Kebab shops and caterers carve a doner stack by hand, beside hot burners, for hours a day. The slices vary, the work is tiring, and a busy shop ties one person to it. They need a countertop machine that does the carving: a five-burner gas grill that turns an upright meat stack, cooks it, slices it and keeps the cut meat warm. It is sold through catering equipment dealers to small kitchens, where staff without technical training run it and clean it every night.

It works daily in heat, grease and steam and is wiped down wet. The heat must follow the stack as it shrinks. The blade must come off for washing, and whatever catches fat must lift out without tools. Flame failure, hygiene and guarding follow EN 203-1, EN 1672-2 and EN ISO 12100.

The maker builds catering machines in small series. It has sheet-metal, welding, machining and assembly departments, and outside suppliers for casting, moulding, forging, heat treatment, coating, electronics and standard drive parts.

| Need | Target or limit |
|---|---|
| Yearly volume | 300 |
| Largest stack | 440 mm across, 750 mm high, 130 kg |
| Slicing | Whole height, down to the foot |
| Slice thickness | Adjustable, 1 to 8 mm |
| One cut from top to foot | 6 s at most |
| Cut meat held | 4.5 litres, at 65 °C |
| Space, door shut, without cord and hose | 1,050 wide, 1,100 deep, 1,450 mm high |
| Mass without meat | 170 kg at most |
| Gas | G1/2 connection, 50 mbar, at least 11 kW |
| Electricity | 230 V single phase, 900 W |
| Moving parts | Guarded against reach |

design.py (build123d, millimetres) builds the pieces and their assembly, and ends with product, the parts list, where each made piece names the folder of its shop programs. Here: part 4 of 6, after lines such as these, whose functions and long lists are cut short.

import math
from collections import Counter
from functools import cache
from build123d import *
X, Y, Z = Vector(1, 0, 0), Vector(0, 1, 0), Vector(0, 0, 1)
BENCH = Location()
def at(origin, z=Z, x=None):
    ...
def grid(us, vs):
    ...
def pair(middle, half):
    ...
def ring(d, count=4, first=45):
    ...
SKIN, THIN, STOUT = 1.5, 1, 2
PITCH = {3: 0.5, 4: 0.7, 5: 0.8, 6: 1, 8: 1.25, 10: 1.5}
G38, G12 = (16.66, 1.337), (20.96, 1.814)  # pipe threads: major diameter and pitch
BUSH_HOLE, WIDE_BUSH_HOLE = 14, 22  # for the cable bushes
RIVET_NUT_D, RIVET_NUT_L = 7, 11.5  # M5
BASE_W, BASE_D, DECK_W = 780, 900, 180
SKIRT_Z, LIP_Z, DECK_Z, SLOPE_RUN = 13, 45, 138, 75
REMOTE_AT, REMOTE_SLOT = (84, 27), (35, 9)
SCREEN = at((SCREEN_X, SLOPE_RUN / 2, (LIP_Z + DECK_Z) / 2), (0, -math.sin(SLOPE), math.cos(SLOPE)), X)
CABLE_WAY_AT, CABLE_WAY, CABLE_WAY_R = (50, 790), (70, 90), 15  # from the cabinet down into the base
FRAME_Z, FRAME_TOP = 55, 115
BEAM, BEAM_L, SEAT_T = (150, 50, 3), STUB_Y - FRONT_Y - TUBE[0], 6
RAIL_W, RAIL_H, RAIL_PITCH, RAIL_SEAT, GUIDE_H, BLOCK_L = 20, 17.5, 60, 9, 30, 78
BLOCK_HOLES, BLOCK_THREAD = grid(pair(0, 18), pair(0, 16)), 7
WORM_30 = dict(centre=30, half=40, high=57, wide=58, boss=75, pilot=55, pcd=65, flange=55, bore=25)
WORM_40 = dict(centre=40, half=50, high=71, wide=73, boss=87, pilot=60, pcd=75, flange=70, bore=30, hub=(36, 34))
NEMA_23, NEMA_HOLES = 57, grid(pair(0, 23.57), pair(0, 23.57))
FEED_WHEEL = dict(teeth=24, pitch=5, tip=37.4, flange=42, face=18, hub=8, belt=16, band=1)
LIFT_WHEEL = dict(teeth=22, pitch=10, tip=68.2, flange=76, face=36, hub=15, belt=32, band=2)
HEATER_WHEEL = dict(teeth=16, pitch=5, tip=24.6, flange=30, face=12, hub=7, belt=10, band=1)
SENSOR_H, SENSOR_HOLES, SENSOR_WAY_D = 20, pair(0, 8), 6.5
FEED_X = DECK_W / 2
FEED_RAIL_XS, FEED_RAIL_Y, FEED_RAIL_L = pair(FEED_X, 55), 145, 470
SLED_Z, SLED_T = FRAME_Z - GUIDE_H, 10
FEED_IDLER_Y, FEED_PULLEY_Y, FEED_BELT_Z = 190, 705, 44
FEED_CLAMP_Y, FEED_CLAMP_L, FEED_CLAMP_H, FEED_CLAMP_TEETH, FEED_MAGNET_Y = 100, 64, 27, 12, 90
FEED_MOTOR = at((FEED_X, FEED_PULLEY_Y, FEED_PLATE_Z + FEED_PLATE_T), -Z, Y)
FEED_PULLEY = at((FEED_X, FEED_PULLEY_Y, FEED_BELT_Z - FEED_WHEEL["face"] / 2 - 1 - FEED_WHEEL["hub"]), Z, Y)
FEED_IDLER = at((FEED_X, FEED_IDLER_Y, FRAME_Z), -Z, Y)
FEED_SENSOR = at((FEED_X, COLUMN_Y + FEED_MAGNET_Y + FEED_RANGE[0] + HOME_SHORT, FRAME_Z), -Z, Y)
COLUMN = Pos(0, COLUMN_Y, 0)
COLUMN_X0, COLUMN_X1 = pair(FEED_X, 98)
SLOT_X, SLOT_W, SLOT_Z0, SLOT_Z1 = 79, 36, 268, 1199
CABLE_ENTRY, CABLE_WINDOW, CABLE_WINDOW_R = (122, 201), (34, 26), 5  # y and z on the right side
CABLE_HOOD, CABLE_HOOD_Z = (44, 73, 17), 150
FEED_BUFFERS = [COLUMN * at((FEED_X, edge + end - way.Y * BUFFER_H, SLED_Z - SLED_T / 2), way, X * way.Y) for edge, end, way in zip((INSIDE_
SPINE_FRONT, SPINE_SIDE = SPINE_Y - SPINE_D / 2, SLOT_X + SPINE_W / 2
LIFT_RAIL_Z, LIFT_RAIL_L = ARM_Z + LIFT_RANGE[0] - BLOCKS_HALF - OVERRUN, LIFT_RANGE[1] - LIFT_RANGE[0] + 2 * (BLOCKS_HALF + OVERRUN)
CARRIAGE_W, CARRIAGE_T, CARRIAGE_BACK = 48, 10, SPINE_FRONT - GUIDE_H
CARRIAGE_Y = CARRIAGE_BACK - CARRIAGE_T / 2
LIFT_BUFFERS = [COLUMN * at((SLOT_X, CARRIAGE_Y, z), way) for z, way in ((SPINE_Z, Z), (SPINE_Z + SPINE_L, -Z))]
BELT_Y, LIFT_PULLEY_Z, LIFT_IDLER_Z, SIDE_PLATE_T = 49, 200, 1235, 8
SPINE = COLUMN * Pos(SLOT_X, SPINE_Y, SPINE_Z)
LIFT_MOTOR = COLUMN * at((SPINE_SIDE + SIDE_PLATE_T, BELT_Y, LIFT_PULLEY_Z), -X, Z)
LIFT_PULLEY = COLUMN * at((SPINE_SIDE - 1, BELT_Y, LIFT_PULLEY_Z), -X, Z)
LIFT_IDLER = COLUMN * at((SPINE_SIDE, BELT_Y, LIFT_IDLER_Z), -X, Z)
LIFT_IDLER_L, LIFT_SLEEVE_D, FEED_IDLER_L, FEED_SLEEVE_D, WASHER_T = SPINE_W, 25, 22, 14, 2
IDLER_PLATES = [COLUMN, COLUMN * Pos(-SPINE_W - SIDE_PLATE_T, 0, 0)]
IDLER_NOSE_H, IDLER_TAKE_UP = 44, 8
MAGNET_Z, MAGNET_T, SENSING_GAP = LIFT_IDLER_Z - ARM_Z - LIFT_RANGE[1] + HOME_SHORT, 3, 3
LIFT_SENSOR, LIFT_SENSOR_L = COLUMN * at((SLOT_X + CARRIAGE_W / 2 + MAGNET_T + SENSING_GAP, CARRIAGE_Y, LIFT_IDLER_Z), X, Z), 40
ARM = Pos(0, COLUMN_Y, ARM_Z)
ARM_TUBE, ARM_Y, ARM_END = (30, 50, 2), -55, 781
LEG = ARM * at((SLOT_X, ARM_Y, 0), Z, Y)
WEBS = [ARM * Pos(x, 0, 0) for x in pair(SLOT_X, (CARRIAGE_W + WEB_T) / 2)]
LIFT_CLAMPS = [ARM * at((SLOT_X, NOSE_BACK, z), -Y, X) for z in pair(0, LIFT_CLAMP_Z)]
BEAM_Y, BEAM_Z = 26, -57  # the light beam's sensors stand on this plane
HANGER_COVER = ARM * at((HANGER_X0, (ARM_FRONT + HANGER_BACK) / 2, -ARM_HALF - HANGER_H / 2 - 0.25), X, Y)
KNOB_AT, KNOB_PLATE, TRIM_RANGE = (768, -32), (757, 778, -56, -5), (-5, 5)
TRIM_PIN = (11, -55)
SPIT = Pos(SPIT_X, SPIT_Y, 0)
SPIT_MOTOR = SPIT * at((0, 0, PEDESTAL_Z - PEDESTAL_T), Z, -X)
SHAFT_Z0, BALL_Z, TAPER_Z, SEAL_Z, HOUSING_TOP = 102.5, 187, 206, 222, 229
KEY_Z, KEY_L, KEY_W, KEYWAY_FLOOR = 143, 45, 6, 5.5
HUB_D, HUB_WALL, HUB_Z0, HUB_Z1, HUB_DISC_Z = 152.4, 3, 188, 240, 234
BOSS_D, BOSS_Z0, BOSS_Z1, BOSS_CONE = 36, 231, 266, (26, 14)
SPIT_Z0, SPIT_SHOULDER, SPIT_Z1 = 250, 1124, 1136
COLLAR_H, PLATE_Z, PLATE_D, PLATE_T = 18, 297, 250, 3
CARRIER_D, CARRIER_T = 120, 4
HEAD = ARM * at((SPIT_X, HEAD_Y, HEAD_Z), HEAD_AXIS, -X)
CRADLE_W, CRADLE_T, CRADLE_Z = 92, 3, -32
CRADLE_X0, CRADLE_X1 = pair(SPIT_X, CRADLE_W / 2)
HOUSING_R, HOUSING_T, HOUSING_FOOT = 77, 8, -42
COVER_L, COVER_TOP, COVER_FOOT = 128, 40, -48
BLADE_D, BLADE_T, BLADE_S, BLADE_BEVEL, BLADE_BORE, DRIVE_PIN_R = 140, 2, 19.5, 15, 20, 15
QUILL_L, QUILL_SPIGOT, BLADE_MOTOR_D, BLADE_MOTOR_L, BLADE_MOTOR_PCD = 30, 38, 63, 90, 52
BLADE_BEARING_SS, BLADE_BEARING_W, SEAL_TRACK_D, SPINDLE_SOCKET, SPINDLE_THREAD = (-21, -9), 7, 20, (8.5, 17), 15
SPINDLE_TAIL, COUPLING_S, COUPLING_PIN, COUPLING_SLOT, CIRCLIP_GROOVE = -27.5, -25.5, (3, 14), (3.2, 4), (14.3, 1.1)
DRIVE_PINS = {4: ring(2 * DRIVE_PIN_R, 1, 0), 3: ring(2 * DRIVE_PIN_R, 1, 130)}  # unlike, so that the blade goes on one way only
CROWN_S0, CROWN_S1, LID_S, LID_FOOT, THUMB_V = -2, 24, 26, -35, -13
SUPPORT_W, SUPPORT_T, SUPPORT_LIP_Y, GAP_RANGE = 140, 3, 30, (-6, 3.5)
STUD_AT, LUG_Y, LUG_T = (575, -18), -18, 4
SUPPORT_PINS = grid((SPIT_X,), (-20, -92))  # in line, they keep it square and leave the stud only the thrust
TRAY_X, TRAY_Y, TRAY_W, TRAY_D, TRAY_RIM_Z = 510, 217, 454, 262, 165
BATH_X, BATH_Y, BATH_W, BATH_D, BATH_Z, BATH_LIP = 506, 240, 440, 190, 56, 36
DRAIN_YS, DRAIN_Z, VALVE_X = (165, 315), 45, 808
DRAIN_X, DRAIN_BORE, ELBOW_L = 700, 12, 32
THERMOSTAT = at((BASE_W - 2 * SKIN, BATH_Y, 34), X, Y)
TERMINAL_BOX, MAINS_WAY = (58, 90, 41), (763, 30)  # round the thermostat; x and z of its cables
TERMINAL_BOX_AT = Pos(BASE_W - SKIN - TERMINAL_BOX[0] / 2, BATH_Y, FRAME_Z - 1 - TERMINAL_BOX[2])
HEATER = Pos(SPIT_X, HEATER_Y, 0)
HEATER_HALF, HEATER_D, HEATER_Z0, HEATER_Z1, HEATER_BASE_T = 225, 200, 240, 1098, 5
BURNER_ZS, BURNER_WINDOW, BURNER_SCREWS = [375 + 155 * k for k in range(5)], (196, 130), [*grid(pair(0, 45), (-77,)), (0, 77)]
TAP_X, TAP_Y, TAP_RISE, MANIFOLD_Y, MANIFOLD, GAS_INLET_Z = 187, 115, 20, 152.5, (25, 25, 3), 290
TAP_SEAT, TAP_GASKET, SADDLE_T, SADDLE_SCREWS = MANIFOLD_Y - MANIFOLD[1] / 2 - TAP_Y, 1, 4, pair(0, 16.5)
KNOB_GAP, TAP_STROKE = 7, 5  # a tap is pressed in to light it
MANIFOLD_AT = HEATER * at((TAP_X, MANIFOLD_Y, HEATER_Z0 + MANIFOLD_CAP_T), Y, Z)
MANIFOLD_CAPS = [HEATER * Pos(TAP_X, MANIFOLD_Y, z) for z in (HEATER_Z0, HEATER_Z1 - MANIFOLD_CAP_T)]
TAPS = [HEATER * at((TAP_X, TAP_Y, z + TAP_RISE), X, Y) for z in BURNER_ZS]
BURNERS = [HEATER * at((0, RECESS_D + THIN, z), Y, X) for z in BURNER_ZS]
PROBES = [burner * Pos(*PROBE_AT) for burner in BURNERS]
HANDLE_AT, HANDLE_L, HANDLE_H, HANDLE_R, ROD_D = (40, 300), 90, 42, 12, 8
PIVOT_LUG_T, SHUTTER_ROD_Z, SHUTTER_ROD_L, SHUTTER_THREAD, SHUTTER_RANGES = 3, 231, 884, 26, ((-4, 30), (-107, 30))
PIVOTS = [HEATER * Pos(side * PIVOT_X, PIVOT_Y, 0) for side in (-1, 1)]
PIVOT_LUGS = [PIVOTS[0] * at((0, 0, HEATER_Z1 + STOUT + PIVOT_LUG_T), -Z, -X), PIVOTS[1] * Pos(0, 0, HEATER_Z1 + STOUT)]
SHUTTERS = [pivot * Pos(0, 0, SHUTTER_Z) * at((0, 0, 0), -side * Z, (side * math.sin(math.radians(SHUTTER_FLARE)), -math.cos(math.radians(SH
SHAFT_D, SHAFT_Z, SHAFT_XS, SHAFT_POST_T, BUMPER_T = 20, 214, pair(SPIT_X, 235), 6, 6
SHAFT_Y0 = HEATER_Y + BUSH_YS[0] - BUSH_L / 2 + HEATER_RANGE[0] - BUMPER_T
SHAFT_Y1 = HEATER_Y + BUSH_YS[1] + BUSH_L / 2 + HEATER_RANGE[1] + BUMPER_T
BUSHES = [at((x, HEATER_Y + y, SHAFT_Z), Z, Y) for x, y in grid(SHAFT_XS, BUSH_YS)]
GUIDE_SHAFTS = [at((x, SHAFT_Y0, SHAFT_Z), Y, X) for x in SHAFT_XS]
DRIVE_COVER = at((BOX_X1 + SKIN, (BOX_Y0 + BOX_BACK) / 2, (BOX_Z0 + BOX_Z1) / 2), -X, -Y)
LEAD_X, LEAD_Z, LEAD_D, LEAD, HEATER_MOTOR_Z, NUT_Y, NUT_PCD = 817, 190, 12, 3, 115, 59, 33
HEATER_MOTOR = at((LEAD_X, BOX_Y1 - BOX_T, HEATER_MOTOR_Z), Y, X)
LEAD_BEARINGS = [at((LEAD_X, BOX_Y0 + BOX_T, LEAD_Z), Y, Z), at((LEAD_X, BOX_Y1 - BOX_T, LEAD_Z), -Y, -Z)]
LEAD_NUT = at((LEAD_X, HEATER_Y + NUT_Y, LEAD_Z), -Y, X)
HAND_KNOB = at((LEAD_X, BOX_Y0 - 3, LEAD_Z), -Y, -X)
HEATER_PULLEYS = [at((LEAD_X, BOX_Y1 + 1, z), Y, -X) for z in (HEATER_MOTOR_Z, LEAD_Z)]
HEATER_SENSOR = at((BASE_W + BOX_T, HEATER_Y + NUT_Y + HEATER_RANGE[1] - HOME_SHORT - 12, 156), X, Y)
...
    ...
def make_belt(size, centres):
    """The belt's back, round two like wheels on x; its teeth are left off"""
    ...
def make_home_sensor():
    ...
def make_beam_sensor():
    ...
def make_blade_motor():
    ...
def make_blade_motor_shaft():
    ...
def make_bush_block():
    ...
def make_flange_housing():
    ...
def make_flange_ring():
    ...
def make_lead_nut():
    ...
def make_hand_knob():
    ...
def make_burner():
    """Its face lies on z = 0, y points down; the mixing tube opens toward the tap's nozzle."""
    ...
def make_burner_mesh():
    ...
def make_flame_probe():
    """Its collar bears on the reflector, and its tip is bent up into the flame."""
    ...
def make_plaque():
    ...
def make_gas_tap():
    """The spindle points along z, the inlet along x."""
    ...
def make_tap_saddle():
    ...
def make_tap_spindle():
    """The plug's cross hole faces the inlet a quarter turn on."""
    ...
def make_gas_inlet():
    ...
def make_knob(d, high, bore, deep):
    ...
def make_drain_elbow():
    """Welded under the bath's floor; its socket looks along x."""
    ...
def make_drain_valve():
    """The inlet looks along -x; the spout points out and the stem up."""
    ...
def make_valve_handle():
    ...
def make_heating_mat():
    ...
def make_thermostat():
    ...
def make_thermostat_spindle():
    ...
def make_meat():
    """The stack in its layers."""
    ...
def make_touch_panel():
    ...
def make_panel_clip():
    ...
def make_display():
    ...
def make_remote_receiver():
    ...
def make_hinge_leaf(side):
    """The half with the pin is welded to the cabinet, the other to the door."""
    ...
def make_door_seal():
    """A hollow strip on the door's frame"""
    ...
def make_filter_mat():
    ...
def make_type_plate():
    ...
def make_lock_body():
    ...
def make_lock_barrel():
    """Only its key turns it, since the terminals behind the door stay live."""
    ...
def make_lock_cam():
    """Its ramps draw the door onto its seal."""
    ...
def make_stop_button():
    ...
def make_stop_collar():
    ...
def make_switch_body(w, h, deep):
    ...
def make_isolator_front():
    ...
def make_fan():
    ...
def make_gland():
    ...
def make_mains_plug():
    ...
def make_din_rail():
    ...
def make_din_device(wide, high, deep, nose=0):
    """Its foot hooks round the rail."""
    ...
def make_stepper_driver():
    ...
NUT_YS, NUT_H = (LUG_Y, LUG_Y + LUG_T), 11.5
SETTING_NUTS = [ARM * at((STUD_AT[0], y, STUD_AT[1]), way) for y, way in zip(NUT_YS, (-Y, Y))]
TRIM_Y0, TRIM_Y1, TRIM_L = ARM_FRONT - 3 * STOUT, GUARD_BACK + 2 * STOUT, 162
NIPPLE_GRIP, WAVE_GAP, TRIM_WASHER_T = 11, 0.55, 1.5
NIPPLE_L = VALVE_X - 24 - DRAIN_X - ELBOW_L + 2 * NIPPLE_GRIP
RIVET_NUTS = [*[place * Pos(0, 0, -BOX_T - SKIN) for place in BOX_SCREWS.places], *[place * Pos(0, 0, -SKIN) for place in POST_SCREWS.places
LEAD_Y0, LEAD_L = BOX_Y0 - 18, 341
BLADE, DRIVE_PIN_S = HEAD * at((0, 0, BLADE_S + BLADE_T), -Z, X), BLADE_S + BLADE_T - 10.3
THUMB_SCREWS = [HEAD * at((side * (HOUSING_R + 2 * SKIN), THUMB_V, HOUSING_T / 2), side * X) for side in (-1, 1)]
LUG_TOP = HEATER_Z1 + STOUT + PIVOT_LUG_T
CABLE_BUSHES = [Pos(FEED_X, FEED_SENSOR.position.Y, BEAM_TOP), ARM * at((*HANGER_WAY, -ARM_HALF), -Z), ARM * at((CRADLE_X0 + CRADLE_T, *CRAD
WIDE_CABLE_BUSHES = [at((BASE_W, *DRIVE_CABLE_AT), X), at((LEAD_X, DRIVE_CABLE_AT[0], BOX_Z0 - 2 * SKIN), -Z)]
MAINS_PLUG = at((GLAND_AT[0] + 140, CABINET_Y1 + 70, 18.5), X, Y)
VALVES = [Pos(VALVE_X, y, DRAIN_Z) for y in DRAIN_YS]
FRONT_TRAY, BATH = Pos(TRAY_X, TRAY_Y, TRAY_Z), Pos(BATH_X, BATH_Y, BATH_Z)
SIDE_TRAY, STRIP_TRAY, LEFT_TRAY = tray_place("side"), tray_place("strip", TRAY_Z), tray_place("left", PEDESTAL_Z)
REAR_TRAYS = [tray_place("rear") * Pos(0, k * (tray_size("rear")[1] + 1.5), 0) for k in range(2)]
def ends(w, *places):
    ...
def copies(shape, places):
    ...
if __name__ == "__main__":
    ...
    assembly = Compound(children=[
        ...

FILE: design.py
        Pos(BASE_W, 0, 0) * make_side_panel(),  # Side panel-1
        Pos(0, BASE_D, 0) * make_rear_panel(),  # Rear panel-1
        SCREEN * make_touch_panel(),  # Touch panel-1
        SCREEN * make_display(),  # Display-1
        *copies(make_panel_clip(), [SCREEN, SCREEN * Rot(0, 0, 180)]),  # Panel clip
        Pos(REMOTE_AT[0], 0, REMOTE_AT[1]) * make_remote_receiver(),  # Remote receiver-1

        *copies(make_rail(FEED_RAIL_L), FEED_RAILS),  # Feed rail
        *copies(make_guide_block(), FEED_BLOCKS),  # Feed block
        *copies(make_buffer(), FEED_BUFFERS + LIFT_BUFFERS),  # Rubber buffer
        FEED_MOTOR * make_gear_motor(WORM_30, 76),  # Feed gear motor-1
        FEED_MOTOR * make_output_shaft(37),  # Feed output shaft-1
        FEED_PULLEY * make_pulley(FEED_WHEEL, 14, 28, FEED_PULLEY_SCREW, FEED_PULLEY),  # Feed pulley-1
        FEED_IDLER * make_idler(FEED_WHEEL, FRAME_Z - FEED_BELT_Z, FEED_SLEEVE_D),  # Feed idler-1
        FEED_IDLER * make_ring(6.1, FEED_SLEEVE_D, FEED_IDLER_L),  # Feed idler sleeve-1
        at((FEED_X, FEED_IDLER_Y, FEED_BELT_Z), Z, Y) * make_belt(FEED_WHEEL, FEED_PULLEY_Y - FEED_IDLER_Y),  # Feed belt-1
        *copies(make_home_sensor(), [FEED_SENSOR, HEATER_SENSOR]),  # Home sensor
        Pos(FEED_SENSOR.position) * make_ring(4.2, SENSOR_WAY_D + 0.2, SEAT_T + BEAM[2] + 2),  # Cable sleeve-1
        LIFT_SENSOR * make_ring(0, 8, LIFT_SENSOR_L),  # Lift sensor-1
        *copies(make_nut(8, 13, 4), [COLUMN * at((x, CARRIAGE_Y, LIFT_IDLER_Z), way) for x, way in ((SPINE_SIDE, -X), (SPINE_SIDE + SIDE_PLATE_T, X))]),  # Sensor nut
        *copies(make_ring(0, 8, MAGNET_T), [COLUMN * Pos(FEED_X, FEED_MAGNET_Y, SLED_Z), ARM * at((SLOT_X + CARRIAGE_W / 2, CARRIAGE_Y, MAGNET_Z), X), LEAD_NUT * Pos(-20, -20)]),  # Magnet
        COLUMN * make_sled(),  # Sled-1
        COLUMN * make_feed_anchor(),  # Feed anchor-1
        COLUMN * make_feed_clamp(),  # Feed clamp-1

        *copies(make_cheek(), COLUMN_SIDES),  # Cheek
        COLUMN * make_column_foot(),  # Column foot-1
        SPINE * make_spine(),  # Spine-1
        COLUMN * make_column_head(),  # Column head-1
        COLUMN_SIDES[0] * make_left_column_side(),  # Left column side-1
        COLUMN_SIDES[1] * make_right_column_side(),  # Right column side-1
        COLUMN * make_column_back(),  # Column back-1
        COLUMN * make_left_strip(),  # Left strip-1
        COLUMN * make_right_strip(),  # Right strip-1
        COLUMN * make_seam_plate(),  # Seam plate-1
        COLUMN * make_top_plate(),  # Top plate-1
        COLUMN * make_name_plate(),  # Name plate-1
        COLUMN * make_column_cap(),  # Column cap-1
        COLUMN * at((COLUMN_X1 + CABLE_HOOD[2], CABLE_ENTRY[0], CABLE_HOOD_Z + CABLE_HOOD[1] / 2), -X, -Y) * make_cable_hood(),  # Cable hood-1
        LIFT_RAIL * make_rail(LIFT_RAIL_L),  # Lift rail-1

        *copies(make_guide_block(), LIFT_BLOCKS),  # Lift block
        COLUMN * make_lift_motor_plate(),  # Lift motor plate-1
        LIFT_MOTOR * make_gear_motor(WORM_30, 100, brake_l=40),  # Lift gear motor-1
        LIFT_MOTOR * make_output_shaft(60),  # Lift output shaft-1
        LIFT_PULLEY * make_pulley(LIFT_WHEEL, 14, 40, LIFT_PULLEY_SCREW, LIFT_PULLEY),  # Lift pulley-1
        *copies(make_idler_plate(), IDLER_PLATES),  # Idler plate
        *copies(make_nut(4, 7, 3.2), [plate * at((SPINE_SIDE + SIDE_PLATE_T / 2, BELT_Y, LIFT_IDLER_Z - IDLER_NOSE_H / 2), -Z) for plate in IDLER_PLATES]),  # Nut M4
        LIFT_IDLER * make_idler(LIFT_WHEEL, LIFT_IDLER_L / 2, LIFT_SLEEVE_D),  # Lift idler-1
        LIFT_IDLER * make_ring(10.1, LIFT_SLEEVE_D, LIFT_IDLER_L),  # Lift idler sleeve-1
        *copies(make_ring(10.5, 20, WASHER_T), [LIFT_IDLER * at((0, 0, -SIDE_PLATE_T), -Z), LIFT_IDLER * Pos(0, 0, LIFT_IDLER_L + SIDE_PLATE_T)]),  # Washer M10
        COLUMN * at((SLOT_X, BELT_Y, LIFT_PULLEY_Z), X, Z) * make_belt(LIFT_WHEEL, LIFT_IDLER_Z - LIFT_PULLEY_Z),  # Lift belt-1

        ARM * make_carriage(),  # Carriage-1
        *copies(make_web(), [WEBS[0], WEBS[1] * Rot(0, 180, 0)]),  # Web
        *copies(make_lift_clamp(), LIFT_CLAMPS),  # Lift clamp
        ARM * make_nose_plate(),  # Nose plate-1
        LEG * make_arm_leg(),  # Arm leg-1
        ARM * Pos(SLOT_X, ARM_Y, 0) * make_arm_tube(),  # Arm tube-1
        ARM * Pos(CRADLE_X1, ARM_Y, 0) * make_arm_end(),  # Arm end-1
        ARM * make_cradle(),  # Cradle-1
        ARM * make_cradle_side(),  # Cradle side-1
        HEAD * make_housing_plate(),  # Housing plate-1
        ARM * Pos(STUD_AT[0], LUG_Y, STUD_AT[1]) * make_stud_lug(),  # Stud lug-1
        ARM * make_hanger(),  # Hanger-1
        HANGER_COVER * make_hanger_cover(),  # Hanger cover-1
        ARM * make_guard(),  # Guard-1
        ARM * make_knob_plate(),  # Knob plate-1
        EMITTER * make_beam_sensor(),  # Beam emitter-1
        RECEIVER * make_beam_sensor(),  # Beam receiver-1
        ARM * make_receiver_block(),  # Receiver block-1
        ARM * at((KNOB_AT[0], TRIM_Y0 - 9, KNOB_AT[1]), -Y) * make_rod(4, TRIM_L),  # Trim screw-1
        ARM * at((KNOB_AT[0], TRIM_Y0, KNOB_AT[1]), -Y) * make_knurled_nut(4, 16, 9.2),  # Trim knob-1
        ARM * at((KNOB_AT[0], TRIM_Y1, KNOB_AT[1]), Y) * make_ring(4.3, 9, TRIM_WASHER_T),  # Trim washer-1
        ARM * at((KNOB_AT[0], TRIM_Y1 + 0.85 * TRIM_WASHER_T, KNOB_AT[1]), Y) * make_lock_nut(4, 7, 3.2, 5),  # Lock nut M4-1
        ARM * make_support(),  # Support-1
        ARM * at((STUD_AT[0], SUPPORT_LIP_Y, STUD_AT[1]), Y) * make_rod(5, 63),  # Support stud-1
        *copies(make_knurled_nut(5, 20, NUT_H), SETTING_NUTS),  # Setting nut
        *copies(make_shoulder_screw(SUPPORT_T + 0.2), [ARM * at((x, y, CRADLE_Z), -Z) for x, y in SUPPORT_PINS]),  # Guide screw
        ARM * at((ARM_END, *TRIM_PIN), X) * make_shoulder_screw(STOUT + 0.2),  # Shoulder screw-1
        HEAD * make_quill(),  # Quill-1
        *copies(make_outer_ring(15, 28, BLADE_BEARING_W), [HEAD * Pos(0, 0, s) for s in BLADE_BEARING_SS]),  # Blade bearing outer
        *copies(make_inner_ring(15, 28, BLADE_BEARING_W), [HEAD * Pos(0, 0, s) for s in BLADE_BEARING_SS]),  # Blade bearing inner
        HEAD * Pos(0, 0, -QUILL_L) * make_bearing_spacer(),  # Bearing spacer-1
        HEAD * Pos(0, 0, BLADE_BEARING_SS[0] + BLADE_BEARING_W) * make_inner_spacer(),  # Inner spacer-1
        HEAD * Pos(0, 0, BLADE_BEARING_SS[0]) * make_circlip(),  # Circlip-1
        HEAD * at((0, 0, 7), -Z) * make_lip_seal(SEAL_TRACK_D, 28),  # Blade seal-1
        HEAD * make_spindle(),  # Spindle-1
        HEAD * Pos(0, 0, -QUILL_L) * make_blade_motor(),  # Blade motor-1
        HEAD * Pos(0, 0, -QUILL_L) * make_blade_motor_shaft(),  # Blade motor shaft-1
        HEAD * at((-COUPLING_PIN[1] / 2, 0, COUPLING_S), X) * make_ring(0, *COUPLING_PIN),  # Coupling pin-1
        HEAD * Pos(*DRIVE_PINS[4][0], DRIVE_PIN_S) * make_ring(0, 4, 10),  # Drive pin-1
        HEAD * Pos(*DRIVE_PINS[3][0], DRIVE_PIN_S) * make_ring(0, 3, 10),  # Index pin-1
        BLADE * make_blade(),  # Blade-1
        HEAD * Pos(0, 0, BLADE_S + BLADE_T) * make_blade_screw(),  # Blade screw-1
        HEAD * make_crown(),  # Crown-1
        HEAD * make_blade_cover(),  # Blade cover-1
        *copies(make_thumb_screw(), THUMB_SCREWS),  # Thumb screw
        HEAD * make_motor_cover(),  # Motor cover-1
        HEAD * at((0, (COVER_TOP + COVER_FOOT) / 2, -COVER_L - SKIN), -Z, -X) * make_motor_cap(),  # Motor cap-1

        SPIT_MOTOR * make_gear_motor(WORM_40, 76, side=-1),  # Spit gear motor-1
        SPIT_MOTOR * make_hollow_output(),  # Spit gear output-1
        SPIT * make_spit_housing(),  # Spit housing-1
        SPIT * Pos(0, 0, BALL_Z) * make_outer_ring(20, 42, 12),  # Spit bearing outer-1
        SPIT * Pos(0, 0, BALL_Z) * make_inner_ring(20, 42, 12),  # Spit bearing inner-1
        SPIT * Pos(0, 0, TAPER_Z) * make_taper_cup(),  # Taper cup-1
        SPIT * Pos(0, 0, TAPER_Z) * make_taper_cone(),  # Taper cone-1
        SPIT * Pos(0, 0, SEAL_Z) * make_lip_seal(30, 47),  # Spit seal-1
        SPIT * make_spit_shaft(),  # Spit shaft-1
        SPIT * Pos(0, 0, KEY_Z) * make_key(),  # Key-1
        SPIT * Pos(0, 0, SHAFT_Z0 - WASHER_T) * make_ring(8.4, 24, WASHER_T),  # Large washer-1
        SPIT * Pos(0, 0, BOSS_Z0) * make_hub_boss(),  # Hub boss-1
        SPIT * Pos(0, 0, HUB_DISC_Z) * make_hub_disc(),  # Hub disc-1
        SPIT * Pos(0, 0, HUB_Z0) * make_hub_skirt(),  # Hub skirt-1
        SPIT * Pos(0, 0, SPIT_Z0) * make_spit(),  # Spit-1
        SPIT * Pos(0, 0, PLATE_Z - CARRIER_T - COLLAR_H) * make_spit_collar(),  # Spit collar-1
        SPIT * Pos(0, 0, PLATE_Z - CARRIER_T) * make_plate_carrier(),  # Plate carrier-1
        SPIT * Pos(0, 0, PLATE_Z) * make_meat_plate(),  # Meat plate-1
        SPIT * Pos(0, 0, PLATE_Z + PLATE_T) * make_meat(),  # Meat-1

        FRONT_TRAY * make_front_tray(),  # Front tray-1
        *copies(make_front_tray_end(), ends(TRAY_W, FRONT_TRAY)),  # Front tray end
        Pos(TRAY_X, TRAY_Y, TRAY_RIM_Z) * make_tray_rim(),  # Tray rim-1
        *copies(make_rear_tray(), REAR_TRAYS),  # Rear tray
        *copies(make_rear_tray_end(), ends(tray_size("rear")[0], *REAR_TRAYS)),  # Rear tray end
        SIDE_TRAY * make_side_tray(),  # Side tray-1
        *copies(make_side_tray_end(), ends(tray_size("side")[0], SIDE_TRAY)),  # Side tray end
        STRIP_TRAY * make_strip_tray(),  # Strip tray-1
        *copies(make_strip_tray_end(), ends(tray_size("strip")[0], STRIP_TRAY)),  # Strip tray end
        LEFT_TRAY * make_left_tray(),  # Left tray-1
        *copies(make_left_tray_end(), ends(tray_size("left")[0], LEFT_TRAY)),  # Left tray end
        BATH * make_bath(),  # Bath-1
        *copies(make_bath_end(), ends(BATH_W, BATH)),  # Bath end
        Pos(BATH_X, BATH_Y, FRAME_TOP) * make_bath_rim(),  # Bath rim-1
        BATH * make_heating_mat(),  # Heating mat-1
        *copies(make_drain_elbow(), [Pos(DRAIN_X, y, DRAIN_Z) for y in DRAIN_YS]),  # Drain elbow
        *copies(make_ring(12, G38[0], NIPPLE_L), [at((VALVE_X - 24 + NIPPLE_GRIP, y, DRAIN_Z), -X) for y in DRAIN_YS]),  # Barrel nipple
        *copies(make_drain_valve(), VALVES),  # Drain valve
        *copies(make_valve_handle(), VALVES),  # Valve handle
        TERMINAL_BOX_AT * make_terminal_box(),  # Terminal box-1
        *copies(make_terminal_box_end(), [TERMINAL_BOX_AT * Pos(0, y, 0) for y in pair(0, (TERMINAL_BOX[1] + SKIN) / 2)]),  # Terminal box end
        TERMINAL_BOX_AT * make_terminal_cover(),  # Terminal cover-1
        THERMOSTAT * make_thermostat(),  # Thermostat-1
        THERMOSTAT * make_thermostat_spindle(),  # Thermostat spindle-1
        THERMOSTAT * Pos(0, 0, 5.5) * make_knob(36, 20, 6, 9),  # Thermostat knob-1

        *copies(make_guide_shaft(), GUIDE_SHAFTS),  # Guide shaft
        *copies(make_ring(SHAFT_D - 0.5, 30, BUMPER_T), [at((x, y, SHAFT_Z), Y) for y in (SHAFT_Y0, SHAFT_Y1 - BUMPER_T) for x in SHAFT_XS]),  # Rubber ring
        *copies(make_bush_block(), BUSHES),  # Bush block
        BENCH * make_drive_box(),  # Drive box-1
        DRIVE_COVER * make_drive_cover(),  # Drive cover-1
        *copies(make_flange_housing(), LEAD_BEARINGS),  # Flange bearing
        *copies(make_flange_ring(), LEAD_BEARINGS),  # Flange bearing ring
        at((LEAD_X, LEAD_Y0, LEAD_Z), -Y) * make_rod(LEAD_D, LEAD_L),  # Lead screw-1
        LEAD_NUT * make_lead_nut(),  # Lead nut-1
        HAND_KNOB * make_hand_knob(),  # Hand knob-1
        HEATER_MOTOR * make_stepper(),  # Heater motor-1
        HEATER_MOTOR * make_stepper_shaft(),  # Heater motor shaft-1
        HEATER_PULLEYS[0] * make_pulley(HEATER_WHEEL, 8, 20, HEATER_PULLEY_SCREWS[0], HEATER_PULLEYS[0]),  # Motor pulley-1
        HEATER_PULLEYS[1] * make_pulley(HEATER_WHEEL, LEAD_D, 21, HEATER_PULLEY_SCREWS[1], HEATER_PULLEYS[1]),  # Screw pulley-1
        HEATER_PULLEYS[0] * at((0, 0, HEATER_WHEEL["hub"] + 1 + HEATER_WHEEL["face"] / 2), Z, Y) * make_belt(HEATER_WHEEL, LEAD_Z - HEATER_MOTOR_Z),  # Heater belt-1
        HEATER * make_heater_base(),  # Heater base-1
        HEATER * make_reflector(),  # Reflector-1
        HEATER * make_left_heater_side(),  # Left heater side-1
        HEATER * make_right_heater_side(),  # Right heater side-1
        HEATER * Pos(0, 0, HEATER_Z1) * make_heater_top(),  # Heater top-1
        HEATER * Pos(0, HEATER_D, 0) * make_heater_back(),  # Heater back-1
        HEATER * Pos(HEATER_HALF, *HANDLE_AT) * make_handle(),  # Handle-1
        MANIFOLD_AT * make_manifold(),  # Manifold-1
        *copies(make_manifold_cap(), MANIFOLD_CAPS),  # Manifold cap
        HEATER * at((TAP_X, MANIFOLD_Y + MANIFOLD[1] / 2, GAS_INLET_Z), Y) * make_gas_inlet(),  # Gas inlet-1
        *copies(make_gas_tap(), TAPS),  # Gas tap
        *copies(make_tap_spindle(), TAPS),  # Tap spindle
        *copies(make_tap_saddle(), TAPS),  # Tap saddle
        *copies(make_ring(8, 16, 1.2 * TAP_GASKET), [place * at((TAP_SEAT - TAP_GASKET, 0, 0), X) for place in TAPS]),  # Tap gasket
        *copies(make_knob(52, 30, 8, 15), [place * Pos(0, 0, HEATER_HALF - TAP_X + KNOB_GAP) for place in TAPS]),  # Tap knob
        *copies(make_burner(), BURNERS),  # Burner
        *copies(make_plaque(), [place * Pos(x, 0, 0) for place in BURNERS for x in pair(0, 48)]),  # Plaque
        *copies(make_burner_mesh(), BURNERS),  # Burner mesh
        *copies(make_flame_probe(), PROBES),  # Flame probe
        *copies(make_nut(6, 10, 3.2), [place * Pos(0, 0, 6) for place in PROBES]),  # Thin nut M6
        *copies(make_shutter(), SHUTTERS),  # Shutter
        *copies(make_shutter_rod(), [place * Pos(0, 0, SHUTTER_ROD_Z) for place in PIVOTS]),  # Shutter rod
        *copies(make_pivot_lug(), PIVOT_LUGS),  # Pivot lug
        *copies(make_nut(8, 13, 4), [place * Pos(0, 0, HEATER_Z1 + STOUT - 4) for place in PIVOTS]),  # Thin nut M8
        *copies(make_ring(8.4, 16, 0.5), [place * Pos(0, 0, LUG_TOP) for place in PIVOTS]),  # Wave washer
        *copies(make_lock_nut(8, 13, 6, 8), [place * Pos(0, 0, LUG_TOP + WAVE_GAP) for place in PIVOTS]),  # Lock nut M8

        BENCH * make_cabinet_wall(),  # Cabinet wall-1
        BENCH * make_cabinet_floor(),  # Cabinet floor-1
        Pos(0, 0, CABINET_Z1) * make_cabinet_roof(),  # Cabinet roof-1
        *copies(make_door_rail(), [Pos(0, 0, z) for z in (DECK_Z + STOUT, CABINET_Z1 - SKIN - DOOR_RAIL_H)]),  # Door rail
        at(((CABINET_X0 + CABINET_X1) / 2, CABINET_Y1 + OUTLET_HOOD[2], OUTLET_Z), -Y, X) * make_outlet_hood(),  # Outlet hood-1
        Pos(TYPE_PLATE_AT[0], CABINET_Y0, TYPE_PLATE_AT[1]) * make_type_plate(),  # Type plate-1
        DOOR * make_cabinet_door(),  # Cabinet door-1
        *copies(make_door_stile(), [at((DOOR_FRAME_X, y, DOOR_FRAME_ZS[0] - DOOR_FRAME[0] / 2), X, Z) for y in DOOR_FRAME_YS]),  # Door stile
        *copies(make_door_batten(), [at((DOOR_FRAME_X, DOOR_FRAME_YS[0] + DOOR_FRAME[0] / 2, z), X, Y) for z in DOOR_FRAME_ZS]),  # Door batten
        BENCH * make_door_seal(),  # Door seal-1
        VENT * make_vent_hood(),  # Vent hood-1
        VENT * make_filter_mat(),  # Filter mat-1
        *copies(make_hinge_leaf(1), [Pos(*HINGE_AT, z) for z in HINGE_ZS]),  # Hinge pin leaf
        *copies(make_hinge_leaf(-1), [Pos(*HINGE_AT, z) for z in HINGE_ZS]),  # Hinge door leaf
        *copies(make_lock_body(), LOCKS),  # Lock body
        *copies(make_nut(22, 27, 4), [place * Pos(0, 0, SKIN) for place in LOCKS]),  # Lock ring nut
        *copies(make_lock_barrel(), LOCKS),  # Lock barrel
        *copies(make_lock_cam(), LOCKS),  # Lock cam
        STOP_BUTTON * make_stop_button(),  # Stop button-1
        STOP_BUTTON * make_stop_collar(),  # Stop collar-1
        STOP_BUTTON * make_switch_body(30, 44, 46),  # Stop contacts-1
        ISOLATOR * make_isolator_front(),  # Isolator handle-1
        ISOLATOR * make_switch_body(46, 52, 52),  # Isolator-1
        FAN * make_fan(),  # Fan-1
        at((GLAND_AT[0], CABINET_Y1, GLAND_AT[1]), Y) * make_gland(),  # Cord gland-1
        at((GLAND_AT[0], CABINET_Y1 - SKIN, GLAND_AT[1]), -Y) * make_nut(16, 22, 5),  # Gland nut-1
        *copies(make_weld_stud(), EARTH_STUDS),  # Earth stud
        *copies(make_nut(5, 8, 4.7), [place * Pos(0, 0, 2) for place in EARTH_STUDS]),  # Nut M5
        MAINS_PLUG * make_mains_plug(),  # Mains plug-1
        *copies(make_cable_bush(BUSH_HOLE, 3), CABLE_BUSHES),  # Cable bush
        *copies(make_cable_bush(WIDE_BUSH_HOLE, SKIN), WIDE_CABLE_BUSHES),  # Wide cable bush
        Pos(*CABLE_WAY_AT, DECK_Z - SKIN) * make_edge_trim(CABLE_WAY, CABLE_WAY_R, SKIN + STOUT),  # Floor trim-1
        COLUMN * at((COLUMN_X1 - STOUT, *CABLE_ENTRY), X, Y) * make_edge_trim(CABLE_WINDOW, CABLE_WINDOW_R, STOUT),  # Window trim-1
        *copies(make_tie_plate(), TIE_PLATES),  # Tie plate
        *copies(make_cable_tie(), TIE_PLATES),  # Cable tie
        COLUMN * make_cable_clamp(),  # Cable clamp-1
        on_panel(PANEL_Y, PANEL_Z) * make_mounting_plate(),  # Mounting plate-1
        *copies(make_din_rail(), [on_panel(PANEL_Y, z) for z in DIN_ZS]),  # DIN rail
        TERMINALS * make_din_device(42, 56, 48),  # Terminal block-1
        *copies(make_din_device(36, 84, 50, 24), BREAKERS),  # Circuit breaker
        CONTACTOR * make_din_device(45, 78, 66, 22),  # Contactor-1
        TIMER * make_din_device(18, 90, 50, 20),  # Timer relay-1
        SUPPLY_48 * make_din_device(SUPPLY_48_W, 125, 112),  # Stepper supply-1
        SUPPLY_24 * make_din_device(SUPPLY_24_W, 125, 112),  # Control supply-1
        *copies(make_din_device(END_STOP_W, 48, 35), END_STOPS),  # Rail end stop
        *copies(make_stepper_driver(), [on_panel(y, DRIVER_Z) for y in DRIVER_YS]),  # Stepper driver
        *copies(make_nut(3, 5.5, STANDOFF_H), [BOARD * Pos(x, y, -STANDOFF_H) for x, y in BOARD_HOLES]),  # Board standoff
        BOARD * make_controller_board(),  # Controller board-1

        *screws("Button screw M3x5"),  # Button screw M3x5
        *screws("Button screw M4x6"),  # Button screw M4x6
        *screws("Button screw M4x8"),  # Button screw M4x8
        *screws("Button screw M4x10"),  # Button screw M4x10
        *screws("Button screw M5x8"),  # Button screw M5x8
        *screws("Button screw M5x12"),  # Button screw M5x12
        *screws("Button screw M6x12"),  # Button screw M6x12
        *screws("Button screw M6x35"),  # Button screw M6x35
        *screws("Button screw M8x20"),  # Button screw M8x20
        *screws("Cap screw M3x6"),  # Cap screw M3x6
        *screws("Cap screw M3x14"),  # Cap screw M3x14
        *screws("Cap screw M3x20"),  # Cap screw M3x20
        *screws("Cap screw M3x25"),  # Cap screw M3x25
        *screws("Cap screw M3x30"),  # Cap screw M3x30
        *screws("Cap screw M4x10"),  # Cap screw M4x10
        *screws("Cap screw M4x16"),  # Cap screw M4x16
        *screws("Cap screw M4x35"),  # Cap screw M4x35
        *screws("Cap screw M5x16"),  # Cap screw M5x16
        *screws("Cap screw M5x45"),  # Cap screw M5x45
        *screws("Cap screw M6x20"),  # Cap screw M6x20
        *screws("Cap screw M8x16"),  # Cap screw M8x16
        *screws("Cap screw M10x100"),  # Cap screw M10x100
        *screws("Countersunk screw M4x12"),  # Countersunk screw M4x12
        *screws("Countersunk screw M4x20"),  # Countersunk screw M4x20
        *screws("Countersunk screw M5x16"),  # Countersunk screw M5x16
        *screws("Countersunk screw M5x20"),  # Countersunk screw M5x20
        *screws("Countersunk screw M5x45"),  # Countersunk screw M5x45
        *screws("Countersunk screw M6x16"),  # Countersunk screw M6x16
        *screws("Countersunk screw M8x30"),  # Countersunk screw M8x30
        *screws("Set screw M3x4"),  # Set screw M3x4
        *screws("Set screw M4x4"),  # Set screw M4x4
        *screws("Set screw M4x6"),  # Set screw M4x6
        *screws("Set screw M4x25"),  # Set screw M4x25
        *screws("Set screw M5x10"),  # Set screw M5x10
        *screws("Set screw M5x12"),  # Set screw M5x12
    ])

    def some(name, *numbers):
        return [f"{name}-{k}" for k in numbers]

    def each(name, count):
        return some(name, *range(1, count + 1))

    def ones(*names):
        return [f"{name}-1" for name in names]

    def xyz(place):
        return [round(c, 3) for c in (place.position if isinstance(place, Location) else Vector(place))]

    def made(material, finish, *names):
        return {name: {"folder": name.lower().replace(" ", "_"), "material": material, "finish": finish} for name in names}

    def unit(name, material, finish, grams, *threads, **more):
        return {"bought": name, "material": material, "finish": finish, "grams": grams, **({"threads": [t for group in threads for t in group]} if threads else {}), **more}

    def tapped(d, points, z0, z1, pitch=None, male=False):
        return [{"male": male, "d": d, "pitch": pitch or PITCH[d], "from": [u, v, z0], "to": [u, v, z1]} for u, v in points]

    def thread(male, d, pitch, start, end):
        return [{"male": male, "d": d, "pitch": pitch, "from": list(start), "to": list(end)}]

    def hub_thread(set_screw, place, bore, hub_d):
        z = round(set_screw.seen_from(place)[0].position.Z, 3)
        return thread(False, set_screw.d, PITCH[set_screw.d], (-hub_d / 2, 0, z), (-bore / 2, 0, z))

    O, STAINLESS, BRUSHED = [(0, 0)], "stainless steel 304", "stainless steel"
    FEED_UNIT = "worm gearbox size 30, 10:1, with NEMA 23 stepper 1.9 Nm 4 A"
    LIFT_UNIT = "worm gearbox size 30, 10:1, with NEMA 23 stepper 3 Nm 4 A and 24 V power-off brake"

    SPIT_UNIT = "worm gearbox size 40, 50:1, with NEMA 23 stepper 1.9 Nm 4 A"
    BLADE_UNIT, HEATER_UNIT = "DC motor 24 V 100 W 3000 rpm, 63 mm, cross-drilled shaft", "NEMA 23 stepper 1.2 Nm 2.8 A"
    FEED_GUIDE, LIFT_GUIDE, LEAD_UNIT = "profile rail guide size 20, 470 long", f"profile rail guide size 20, {LIFT_RAIL_L:g} long", "lead screw Tr12x3 with flange nut"
    TAP_UNIT, VALVE_UNIT, BURNER_UNIT = "saddle-clamp gas tap with thermocouple flame guard and nozzle", "drain valve G3/8", "radiant ceramic gas burner 2.5 kW"
    THERMOSTAT_UNIT, PANEL_UNIT = "capillary thermostat 30 to 90 C, 230 V 16 A", "touch panel 4.3 inch, 24 V 3 W, RS-485"
    STOP_UNIT, ISOLATOR_UNIT = "emergency stop 22 mm, twist release, two break contacts 230 V 6 A", "rotary isolator two-pole 230 V 20 A"
    HINGE_UNIT, LOCK_UNIT, FLANGE_UNIT = "weld-on hinge 12 x 80", "quarter-turn key lock 22 mm, keyed alike", "flange bearing unit KFL001"
    pieces = {
        **made(STAINLESS, BRUSHED, "Cross tube", "Left tube", "Right tube", "Spit tube", "Stub tube", "Tube end plate", "Skirt plate", "Tray runner", "Feed beam", "Rail backing", "Idler pad", "Stop lug", "Cable trough", "Tie plate", "Feed motor plate", "Foot boss", "Spacer", "Shaft post", "Pedestal", "Pedestal end", "Duct wall", "Duct lid"),
        **made(STAINLESS, BRUSHED, "Holder post", "Holder strut", "Holder arm", "Holder cap", "Holder lug", "Holder pin", "Deck cover", "Fascia", "Screen plate", "Side panel", "Rear panel"),
        **made(STAINLESS, BRUSHED, "Cheek", "Left column side", "Right column side", "Column back", "Left strip", "Right strip", "Seam plate", "Top plate", "Name plate", "Column cap", "Cable hood"),
        **made(STAINLESS, BRUSHED, "Nose plate", "Arm leg", "Arm tube", "Arm end", "Cradle", "Cradle side", "Housing plate", "Stud lug", "Hanger", "Hanger cover", "Guard", "Knob plate", "Support"),
        **made(STAINLESS, BRUSHED, "Bearing spacer", "Inner spacer", "Spindle", "Blade screw", "Crown", "Blade cover", "Thumb screw", "Motor cover", "Motor cap"),
        **made(STAINLESS, BRUSHED, "Spit shaft", "Hub boss", "Hub disc", "Hub skirt", "Spit", "Spit collar", "Plate carrier", "Meat plate"),
        **made(STAINLESS, BRUSHED, *[name + end for name in ("Front tray", "Rear tray", "Side tray", "Strip tray", "Left tray", "Bath", "Terminal box") for end in ("", " end")], "Tray rim", "Bath rim", "Terminal cover"),
        **made(STAINLESS, BRUSHED, "Drive box", "Drive cover", "Heater base", "Reflector", "Left heater side", "Right heater side", "Heater top", "Heater back", "Handle", "Manifold", "Manifold cap", "Shutter", "Shutter rod", "Pivot lug"),
        **made(STAINLESS, BRUSHED, "Cabinet wall", "Cabinet floor", "Cabinet roof", "Door rail", "Outlet hood", "Cabinet door", "Door stile", "Door batten", "Vent hood"),
        **made("aluminium 6061-T6", "aluminium", "Sled", "Feed anchor", "Feed clamp", "Column foot", "Column head", "Lift motor plate", "Idler plate", "Carriage", "Web", "Lift clamp", "Receiver block", "Quill", "Spit housing"),
        **made("aluminium 6063-T6", "aluminium", "Spine"),
        **made("stainless steel 420", BRUSHED, "Blade"),
        **made("hardened shaft steel", "chrome", "Guide shaft"),
        **made("phosphor bronze", "nickel", "Drop sleeve"),
        **made("galvanised steel DX51D", "zinc steel", "Mounting plate"),
        **made("FR4", "green plastic", "Controller board"),
        **{s.name: {"bought": f"{STANDARDS[s.kind]} M{s.d}x{s.length}", "material": STAINLESS, "finish": BRUSHED} for s in Screws.sets},
        **{name: {"bought": size, "material": STAINLESS, "finish": BRUSHED} for name, size in {"Nut M10": "ISO4032 M10", "Nut M5": "ISO4032 M5", "Nut M4": "ISO4032 M4", "Washer M10": "ISO7089 M10", "Thin nut M8": "ISO4035 M8", "Thin nut M6": "ISO4035 M6", "Sensor nut": "ISO4035 M8x1", "Lock nut M4": "ISO10511 M4", "Wave washer": "DIN137 M8", "Trim knob": "DIN466 M4", "Setting nut": "DIN466 M5", "Trim screw": f"ROD M4x{TRIM_L}", "Support stud": "ROD M5x63", "Drive pin": "ISO2338 4x10", "Index pin": "ISO2338 3x10", "Coupling pin": "ISO2338 3x14", "Catch pin": "ISO2338 4x12"}.items()},
        **{name: {"bought": size} for name, size in {"Magnet": "MAGNET 8x3", "Blade bearing outer": "BEARING 6902", "Blade bearing inner": "BEARING 6902", "Spit bearing outer": "BEARING 6004", "Spit bearing inner": "BEARING 6004", "Cord gland": "GLAND M16"}.items()},
        "Levelling foot": unit("levelling foot 40, M10", STAINLESS, BRUSHED, 95, tapped(10, O, 12, 50, male=True)),
        "Shoulder screw": unit("shoulder screw DIN 923 M5 x 2.2", STAINLESS, BRUSHED, 4, tapped(5, O, 0, -7, male=True)),
        "Guide screw": unit("shoulder screw DIN 923 M5 x 3.2", STAINLESS, BRUSHED, 4, tapped(5, O, 0, -7, male=True)),
        "Circlip": unit("circlip DIN 471 15 x 1", "stainless spring steel 301", BRUSHED, 0.7, flexible=True),
        "Earth stud": unit("flanged earthing weld stud M5 x 12", STAINLESS, BRUSHED, 2, tapped(5, O, 12, 1, male=True)),
        "Lock nut M8": unit("all-metal lock nut ISO 7042 M8", STAINLESS, BRUSHED, 5, tapped(8, O, 0, 8)),
        "Trim washer": unit("silicone washer 4.3 x 9 x 1.5", "silicone", "black rubber", 0.1),
        "Rivet nut": unit("knurled flush rivet nut M5", STAINLESS, BRUSHED, 2, tapped(5, O, -5.5, -RIVET_NUT_L)),
        "Floor trim": unit("edge trim for 3.5 mm", "rubber EPDM", "black rubber", 4),
        "Window trim": unit("edge trim for 2 mm", "rubber EPDM", "black rubber", 1),
        "Door seal": unit("self-adhesive hollow door seal 9 x 5.2", "rubber EPDM", "black rubber", 80),
        "Filter mat": unit("washable air filter mat G3", "foam", "dark grey rubber", 12),
        "Type plate": unit("self-adhesive rating plate 90 x 110", "aluminium", "aluminium", 13),
        "Cable tie": unit("cable tie 4.8 mm", "PA6", "black plastic", 1),
        "Cable clamp": unit("twin cable clamp", "PP", "black plastic", 11),
        "Cable sleeve": unit("rubber grommet sleeve for 4 mm cable", "rubber EPDM", "black rubber", 0.3),
        "Cable bush": unit("snap-in cable bush for a 14 mm hole", "PA6", "black plastic", 0.4),
        "Wide cable bush": unit("snap-in cable bush for a 22 mm hole", "PA6", "black plastic", 0.6),
        "Mains plug": unit("earthed mains plug 230 V 16 A on 3 x 1.5 mm2 cord", "PVC", "black plastic", 50),
        "Key": unit("parallel key DIN 6885 A 6 x 6 x 45", "steel C45", "steel", 12),
        "Large washer": unit("washer ISO 7093 M8", STAINLESS, BRUSHED, 6),
        "Board standoff": unit("hexagon standoff M3 x 10", "brass C360", "nickel", 2, tapped(3, O, 0, STANDOFF_H)),
        "Feed rail": unit(FEED_GUIDE, "steel", "steel", 1030),
        "Feed block": unit(FEED_GUIDE, "steel", "steel", 300, tapped(5, BLOCK_HOLES, GUIDE_H, GUIDE_H - BLOCK_THREAD)),
        "Lift rail": unit(LIFT_GUIDE, "steel", "steel", 2240),
        "Lift block": unit(LIFT_GUIDE, "steel", "steel", 300, tapped(5, BLOCK_HOLES, GUIDE_H, GUIDE_H - BLOCK_THREAD)),
        "Rubber buffer": unit("rubber buffer 20 x 15, M5", "rubber NR", "black rubber", 10, tapped(5, O, 0, -6, male=True)),
        "Rubber ring": unit("rubber buffer ring 20 x 30 x 6", "silicone", "black rubber", 3),
        "Feed gear motor": unit(FEED_UNIT, "aluminium", "dark grey paint", 2100, tapped(6, ring(WORM_30["pcd"]), 0, -12)),
        "Feed output shaft": unit(FEED_UNIT, "steel", "steel", 270),
        "Lift gear motor": unit(LIFT_UNIT, "aluminium", "dark grey paint", 2900, tapped(6, ring(WORM_30["pcd"]), 0, -12)),
        "Lift output shaft": unit(LIFT_UNIT, "steel", "steel", 300),
        "Spit gear motor": unit(SPIT_UNIT, "aluminium", "dark grey paint", 3120, tapped(6, ring(WORM_40["pcd"]), 0, -12)),
        "Spit gear output": unit(SPIT_UNIT, "steel", "steel", 340),
        "Feed pulley": unit("timing pulley T5, 24 teeth", "aluminium", "aluminium", 60, hub_thread(FEED_PULLEY_SCREW, FEED_PULLEY, 14, 28)),
        "Feed idler": unit("toothed idler T5, 24 teeth, on ball bearings", "aluminium", "aluminium", 50),
        "Feed idler sleeve": unit("toothed idler T5, 24 teeth, on ball bearings", "steel", "steel", 21),
        "Feed belt": unit("timing belt 16 T5, steel cord", "TPU", "white plastic", 44),
        "Lift pulley": unit("timing pulley T10, 22 teeth", "aluminium", "aluminium", 380, hub_thread(LIFT_PULLEY_SCREW, LIFT_PULLEY, 14, 40)),
        "Lift idler": unit("toothed idler T10, 22 teeth, on ball bearings", "aluminium", "aluminium", 310),
        "Lift idler sleeve": unit("toothed idler T10, 22 teeth, on ball bearings", "steel", "steel", 225),
        "Lift belt": unit("timing belt 32 T10, steel cord", "TPU", "#c9ccc6 plastic", 300),
        "Home sensor": unit("magnetic proximity switch 24 V", "PBT-GF30", "black plastic", 12),
        "Lift sensor": unit("magnetic proximity switch M8 x 1, 24 V", STAINLESS, BRUSHED, 12, tapped(8, O, 0, LIFT_SENSOR_L, 1, male=True)),
        "Beam emitter": unit("through-beam light emitter 24 V", "PBT-GF30", "black plastic", 15),
        "Beam receiver": unit("through-beam light receiver 24 V", "PBT-GF30", "black plastic", 15),
        "Blade motor": unit(BLADE_UNIT, "steel", "black paint", 1050, tapped(5, ring(BLADE_MOTOR_PCD), 0, -10)),
        "Blade motor shaft": unit(BLADE_UNIT, "steel", "steel", 18),
        "Blade seal": unit("radial lip seal 20 x 28 x 7", "rubber FKM", "black rubber", 4),
        "Spit seal": unit("radial lip seal 30 x 47 x 7", "rubber FKM", "black rubber", 9),
        "Taper cup": unit("taper roller bearing 32005", "steel", "steel", 50),
        "Taper cone": unit("taper roller bearing 32005", "steel", "steel", 70),
        "Meat": unit("doner stack", "meat", "#7a5443 paint", 85000, prop=True),
        "Heating mat": unit("silicone heating mat 230 V 400 W with thermal fuse", "silicone", "#b5502e rubber", 140),
        "Drain elbow": unit("weld-on block elbow G3/8", STAINLESS, BRUSHED, 110, thread(False, *G38, (ELBOW_L, 0, 0), (ELBOW_L - 14, 0, 0))),
        "Barrel nipple": unit("barrel nipple G3/8", STAINLESS, BRUSHED, 60, thread(True, *G38, (0, 0, 0), (0, 0, 13)), thread(True, *G38, (0, 0, NIPPLE_L), (0, 0, NIPPLE_L - 13))),
        "Drain valve": unit(VALVE_UNIT, "brass", "chrome", 160, thread(False, *G38, (-24, 0, 0), (-12, 0, 0))),
        "Valve handle": unit(VALVE_UNIT, "PA6", "black plastic", 30),
        "Thermostat": unit(THERMOSTAT_UNIT, "steel", "zinc steel", 80, tapped(4, grid(pair(0, 14), (0,)), 0, -7)),
        "Thermostat spindle": unit(THERMOSTAT_UNIT, "steel", "steel", 6),
        "Thermostat knob": unit("control knob 36 for a 6 mm spindle", "PA6-GF30", "black plastic", 14),
        "Bush block": unit("linear ball bushing block SC20UU", "aluminium", "aluminium", 255),
        "Flange bearing": unit(FLANGE_UNIT, "zinc", "zinc steel", 55),
        "Flange bearing ring": unit(FLANGE_UNIT, "steel", "steel", 17, thread(False, 3, PITCH[3], (0, 9, 14.3), (0, LEAD_D / 2, 14.3))),
        "Lead screw": unit(LEAD_UNIT, STAINLESS, BRUSHED, 260),
        "Lead nut": unit(LEAD_UNIT, "phosphor bronze", "bronze", 110),
        "Hand knob": unit("star knob 40, bore 12", "bakelite", "black plastic", 24, hub_thread(HAND_KNOB_SCREW, HAND_KNOB, LEAD_D, 20)),
        "Heater motor": unit(HEATER_UNIT, "steel", "black paint", 690, tapped(4, NEMA_HOLES, 0, -7)),
        "Heater motor shaft": unit(HEATER_UNIT, "steel", "steel", 17),
        "Motor pulley": unit("timing pulley T5, 16 teeth, bore 8", "aluminium", "aluminium", 19, hub_thread(HEATER_PULLEY_SCREWS[0], HEATER_PULLEYS[0], 8, 20)),
        "Screw pulley": unit("timing pulley T5, 16 teeth, bore 12", "aluminium", "aluminium", 16, hub_thread(HEATER_PULLEY_SCREWS[1], HEATER_PULLEYS[1], LEAD_D, 21)),
        "Heater belt": unit("timing belt 10 T5 / 230", "TPU", "white plastic", 5),
        "Gas inlet": unit("weld adapter with G1/2 socket", STAINLESS, BRUSHED, 80, thread(False, *G12, (0, 0, 58), (0, 0, 42))),
        "Gas tap": unit(TAP_UNIT, "brass", "brass", 170, *[thread(False, 4, PITCH[4], (TAP_SEAT - TAP_GASKET, 0, z), (TAP_SEAT - TAP_GASKET - 6, 0, z)) for z in SADDLE_SCREWS]),
        "Tap saddle": unit("saddle for a gas tap on 25 mm square tube", "steel", "zinc steel", 17),
        "Tap gasket": unit("flat gas gasket 8 x 16 x 1.2", "rubber FKM", "black rubber", 0.3),
        "Flame probe": unit("flame guard thermocouple M6 with bent tip", STAINLESS, BRUSHED, 9, tapped(6, O, 16, 0, male=True)),
        "Tap spindle": unit(TAP_UNIT, "brass", "brass", 18),
        "Tap knob": unit("control knob 52 for an 8 mm spindle", "PA6-GF30", "black plastic", 35),
        "Burner": unit(BURNER_UNIT, "steel", "blackened steel", 750, tapped(4, [(x, -z) for x, z in BURNER_SCREWS], 0, 6)),
        "Plaque": unit(BURNER_UNIT, "ceramic", "#b8693c paint", 130),
        "Burner mesh": unit(BURNER_UNIT, STAINLESS, "blackened steel", 30),
        "Touch panel": unit(PANEL_UNIT, "PC-ABS", "#24282c plastic", 220),
        "Display": unit(PANEL_UNIT, "glass", "#8cc4f0 plastic", 20),
        "Panel clip": unit(PANEL_UNIT, "PA6", "black plastic", 6),
        "Remote receiver": unit("infrared receiver with window, 5 V", "PC", "#3a3d40 plastic", 9),
        "Hinge pin leaf": unit(HINGE_UNIT, STAINLESS, BRUSHED, 48),
        "Hinge door leaf": unit(HINGE_UNIT, STAINLESS, BRUSHED, 40),
        "Lock body": unit(LOCK_UNIT, "zinc", "black paint", 55, thread(True, 22, 1.5, (0, 0, 0), (0, 0, DOOR_D))),
        "Lock barrel": unit(LOCK_UNIT, "zinc", "chrome", 22),
        "Lock cam": unit(LOCK_UNIT, "steel", "zinc steel", 18),
        "Lock ring nut": unit("ring nut M22 x 1.5", "steel", "zinc steel", 8, thread(False, 22, 1.5, (0, 0, 0), (0, 0, 4))),
        "Stop button": unit(STOP_UNIT, "PA6", "#d0201a plastic", 35),
        "Stop collar": unit(STOP_UNIT, "PA6", "#e8c020 plastic", 15),
        "Stop contacts": unit(STOP_UNIT, "PA6", "black plastic", 50),
        "Isolator handle": unit(ISOLATOR_UNIT, "PA6", "black plastic", 40),
        "Isolator": unit(ISOLATOR_UNIT, "PA6", "grey plastic", 120),
        "Fan": unit("fan 120 x 25, 24 V 3 W", "PBT-GF30", "black plastic", 140),
        "Gland nut": unit("gland lock nut M16 x 1.5", "PA6", "grey plastic", 1, thread(False, 16, 1.5, (0, 0, 0), (0, 0, 5))),
        "DIN rail": unit("top-hat rail TS 35 x 7.5", "steel", "zinc steel", 75),
        "Terminal block": unit("rail terminals 2.5 mm2 with earth terminals, 8 ways", "PA6", "grey plastic", 90),
        "Circuit breaker": unit("residual-current circuit breaker two-pole 230 V C10, 30 mA", "PA6", "light grey plastic", 220),
        "Contactor": unit("contactor three-pole 25 A with a make and a break auxiliary contact 10 A, coil 24 V", "PA6", "dark grey plastic", 380),
        "Timer relay": unit("on-delay timer relay 24 V, 10 s", "PA6", "light grey plastic", 70),
        "Rail end stop": unit("screw-on end clamp for TS 35 rail", "PA6", "grey plastic", 9),
        "Stepper supply": unit("rail power supply 230 V to 48 V 10 A", "aluminium", "aluminium", 1500),
        "Control supply": unit("rail power supply 230 V to 24 V 10 A, 15 A for 3 s", "aluminium", "aluminium", 1000),
        "Stepper driver": unit("stepper driver 20 to 50 V, 4.2 A, with stall alarm output", "aluminium", "black paint", 230),
    }
    pieces["Blade screw"]["threads"] = tapped(8, O, -2.5, -12, male=True)
    pieces["Spindle"]["threads"] = tapped(8, O, BLADE_S + BLADE_T - 0.2, BLADE_S + BLADE_T - 15.2)
    pieces["Thumb screw"]["threads"] = tapped(5, O, -2, -10, male=True)
    pieces["Housing plate"]["threads"] = [t for side in (-1, 1) for t in thread(False, 5, PITCH[5], (side * HOUSING_R, THUMB_V, HOUSING_T / 2), (side * (HOUSING_R - 10), THUMB_V, HOUSING_T / 2))]
    pieces["Receiver block"]["threads"] = thread(False, 4, PITCH[4], (KNOB_AT[0], BEAM_Y - 30, KNOB_AT[1]), (KNOB_AT[0], BEAM_Y, KNOB_AT[1]))
    pieces["Shutter rod"]["threads"] = tapped(8, O, SHUTTER_ROD_L, SHUTTER_ROD_L - SHUTTER_THREAD, male=True)

    ARM_WELDMENT = ones("Arm leg", "Nose plate", "Arm tube", "Cradle", "Cradle side", "Arm end", "Housing plate", "Stud lug", "Hanger", "Guard")
    DOOR_FITTINGS = [*each("Lock body", 2), *each("Lock ring nut", 2), *ones("Stop button", "Stop collar", "Stop contacts", "Isolator handle", "Isolator", "Fan"), "Tie plate-2", "Cable tie-2"]
    SIDES = {1: "left", 2: "right"}
    # The belts run round their wheels, but each is listed with the body that carries its wheels
    bodies = {
        "base": [],
        "column": [*each("Feed block", 4), *each("Cheek", 2), *some("Rubber buffer", 3, 4), "Nut M10-5", *each("Nut M4", 2), *each("Idler plate", 2), *each("Washer M10", 2), *each("Sensor nut", 2), *ones("Lift sensor", "Magnet", "Sled", "Feed anchor", "Feed clamp", "Column foot", "Spine", "Column head", "Left column side", "Right column side", "Column back", "Left strip", "Right strip", "Seam plate", "Top plate", "Name plate", "Column cap", "Cable hood", "Window trim", "Cable clamp", "Lift rail", "Lift motor plate", "Lift gear motor", "Lift idler sleeve", "Lift belt")],
        "feed pulley": ones("Feed output shaft", "Feed pulley"), "feed idler": ones("Feed idler"),
        "lift pulley": ones("Lift output shaft", "Lift pulley"), "lift idler": ones("Lift idler"),
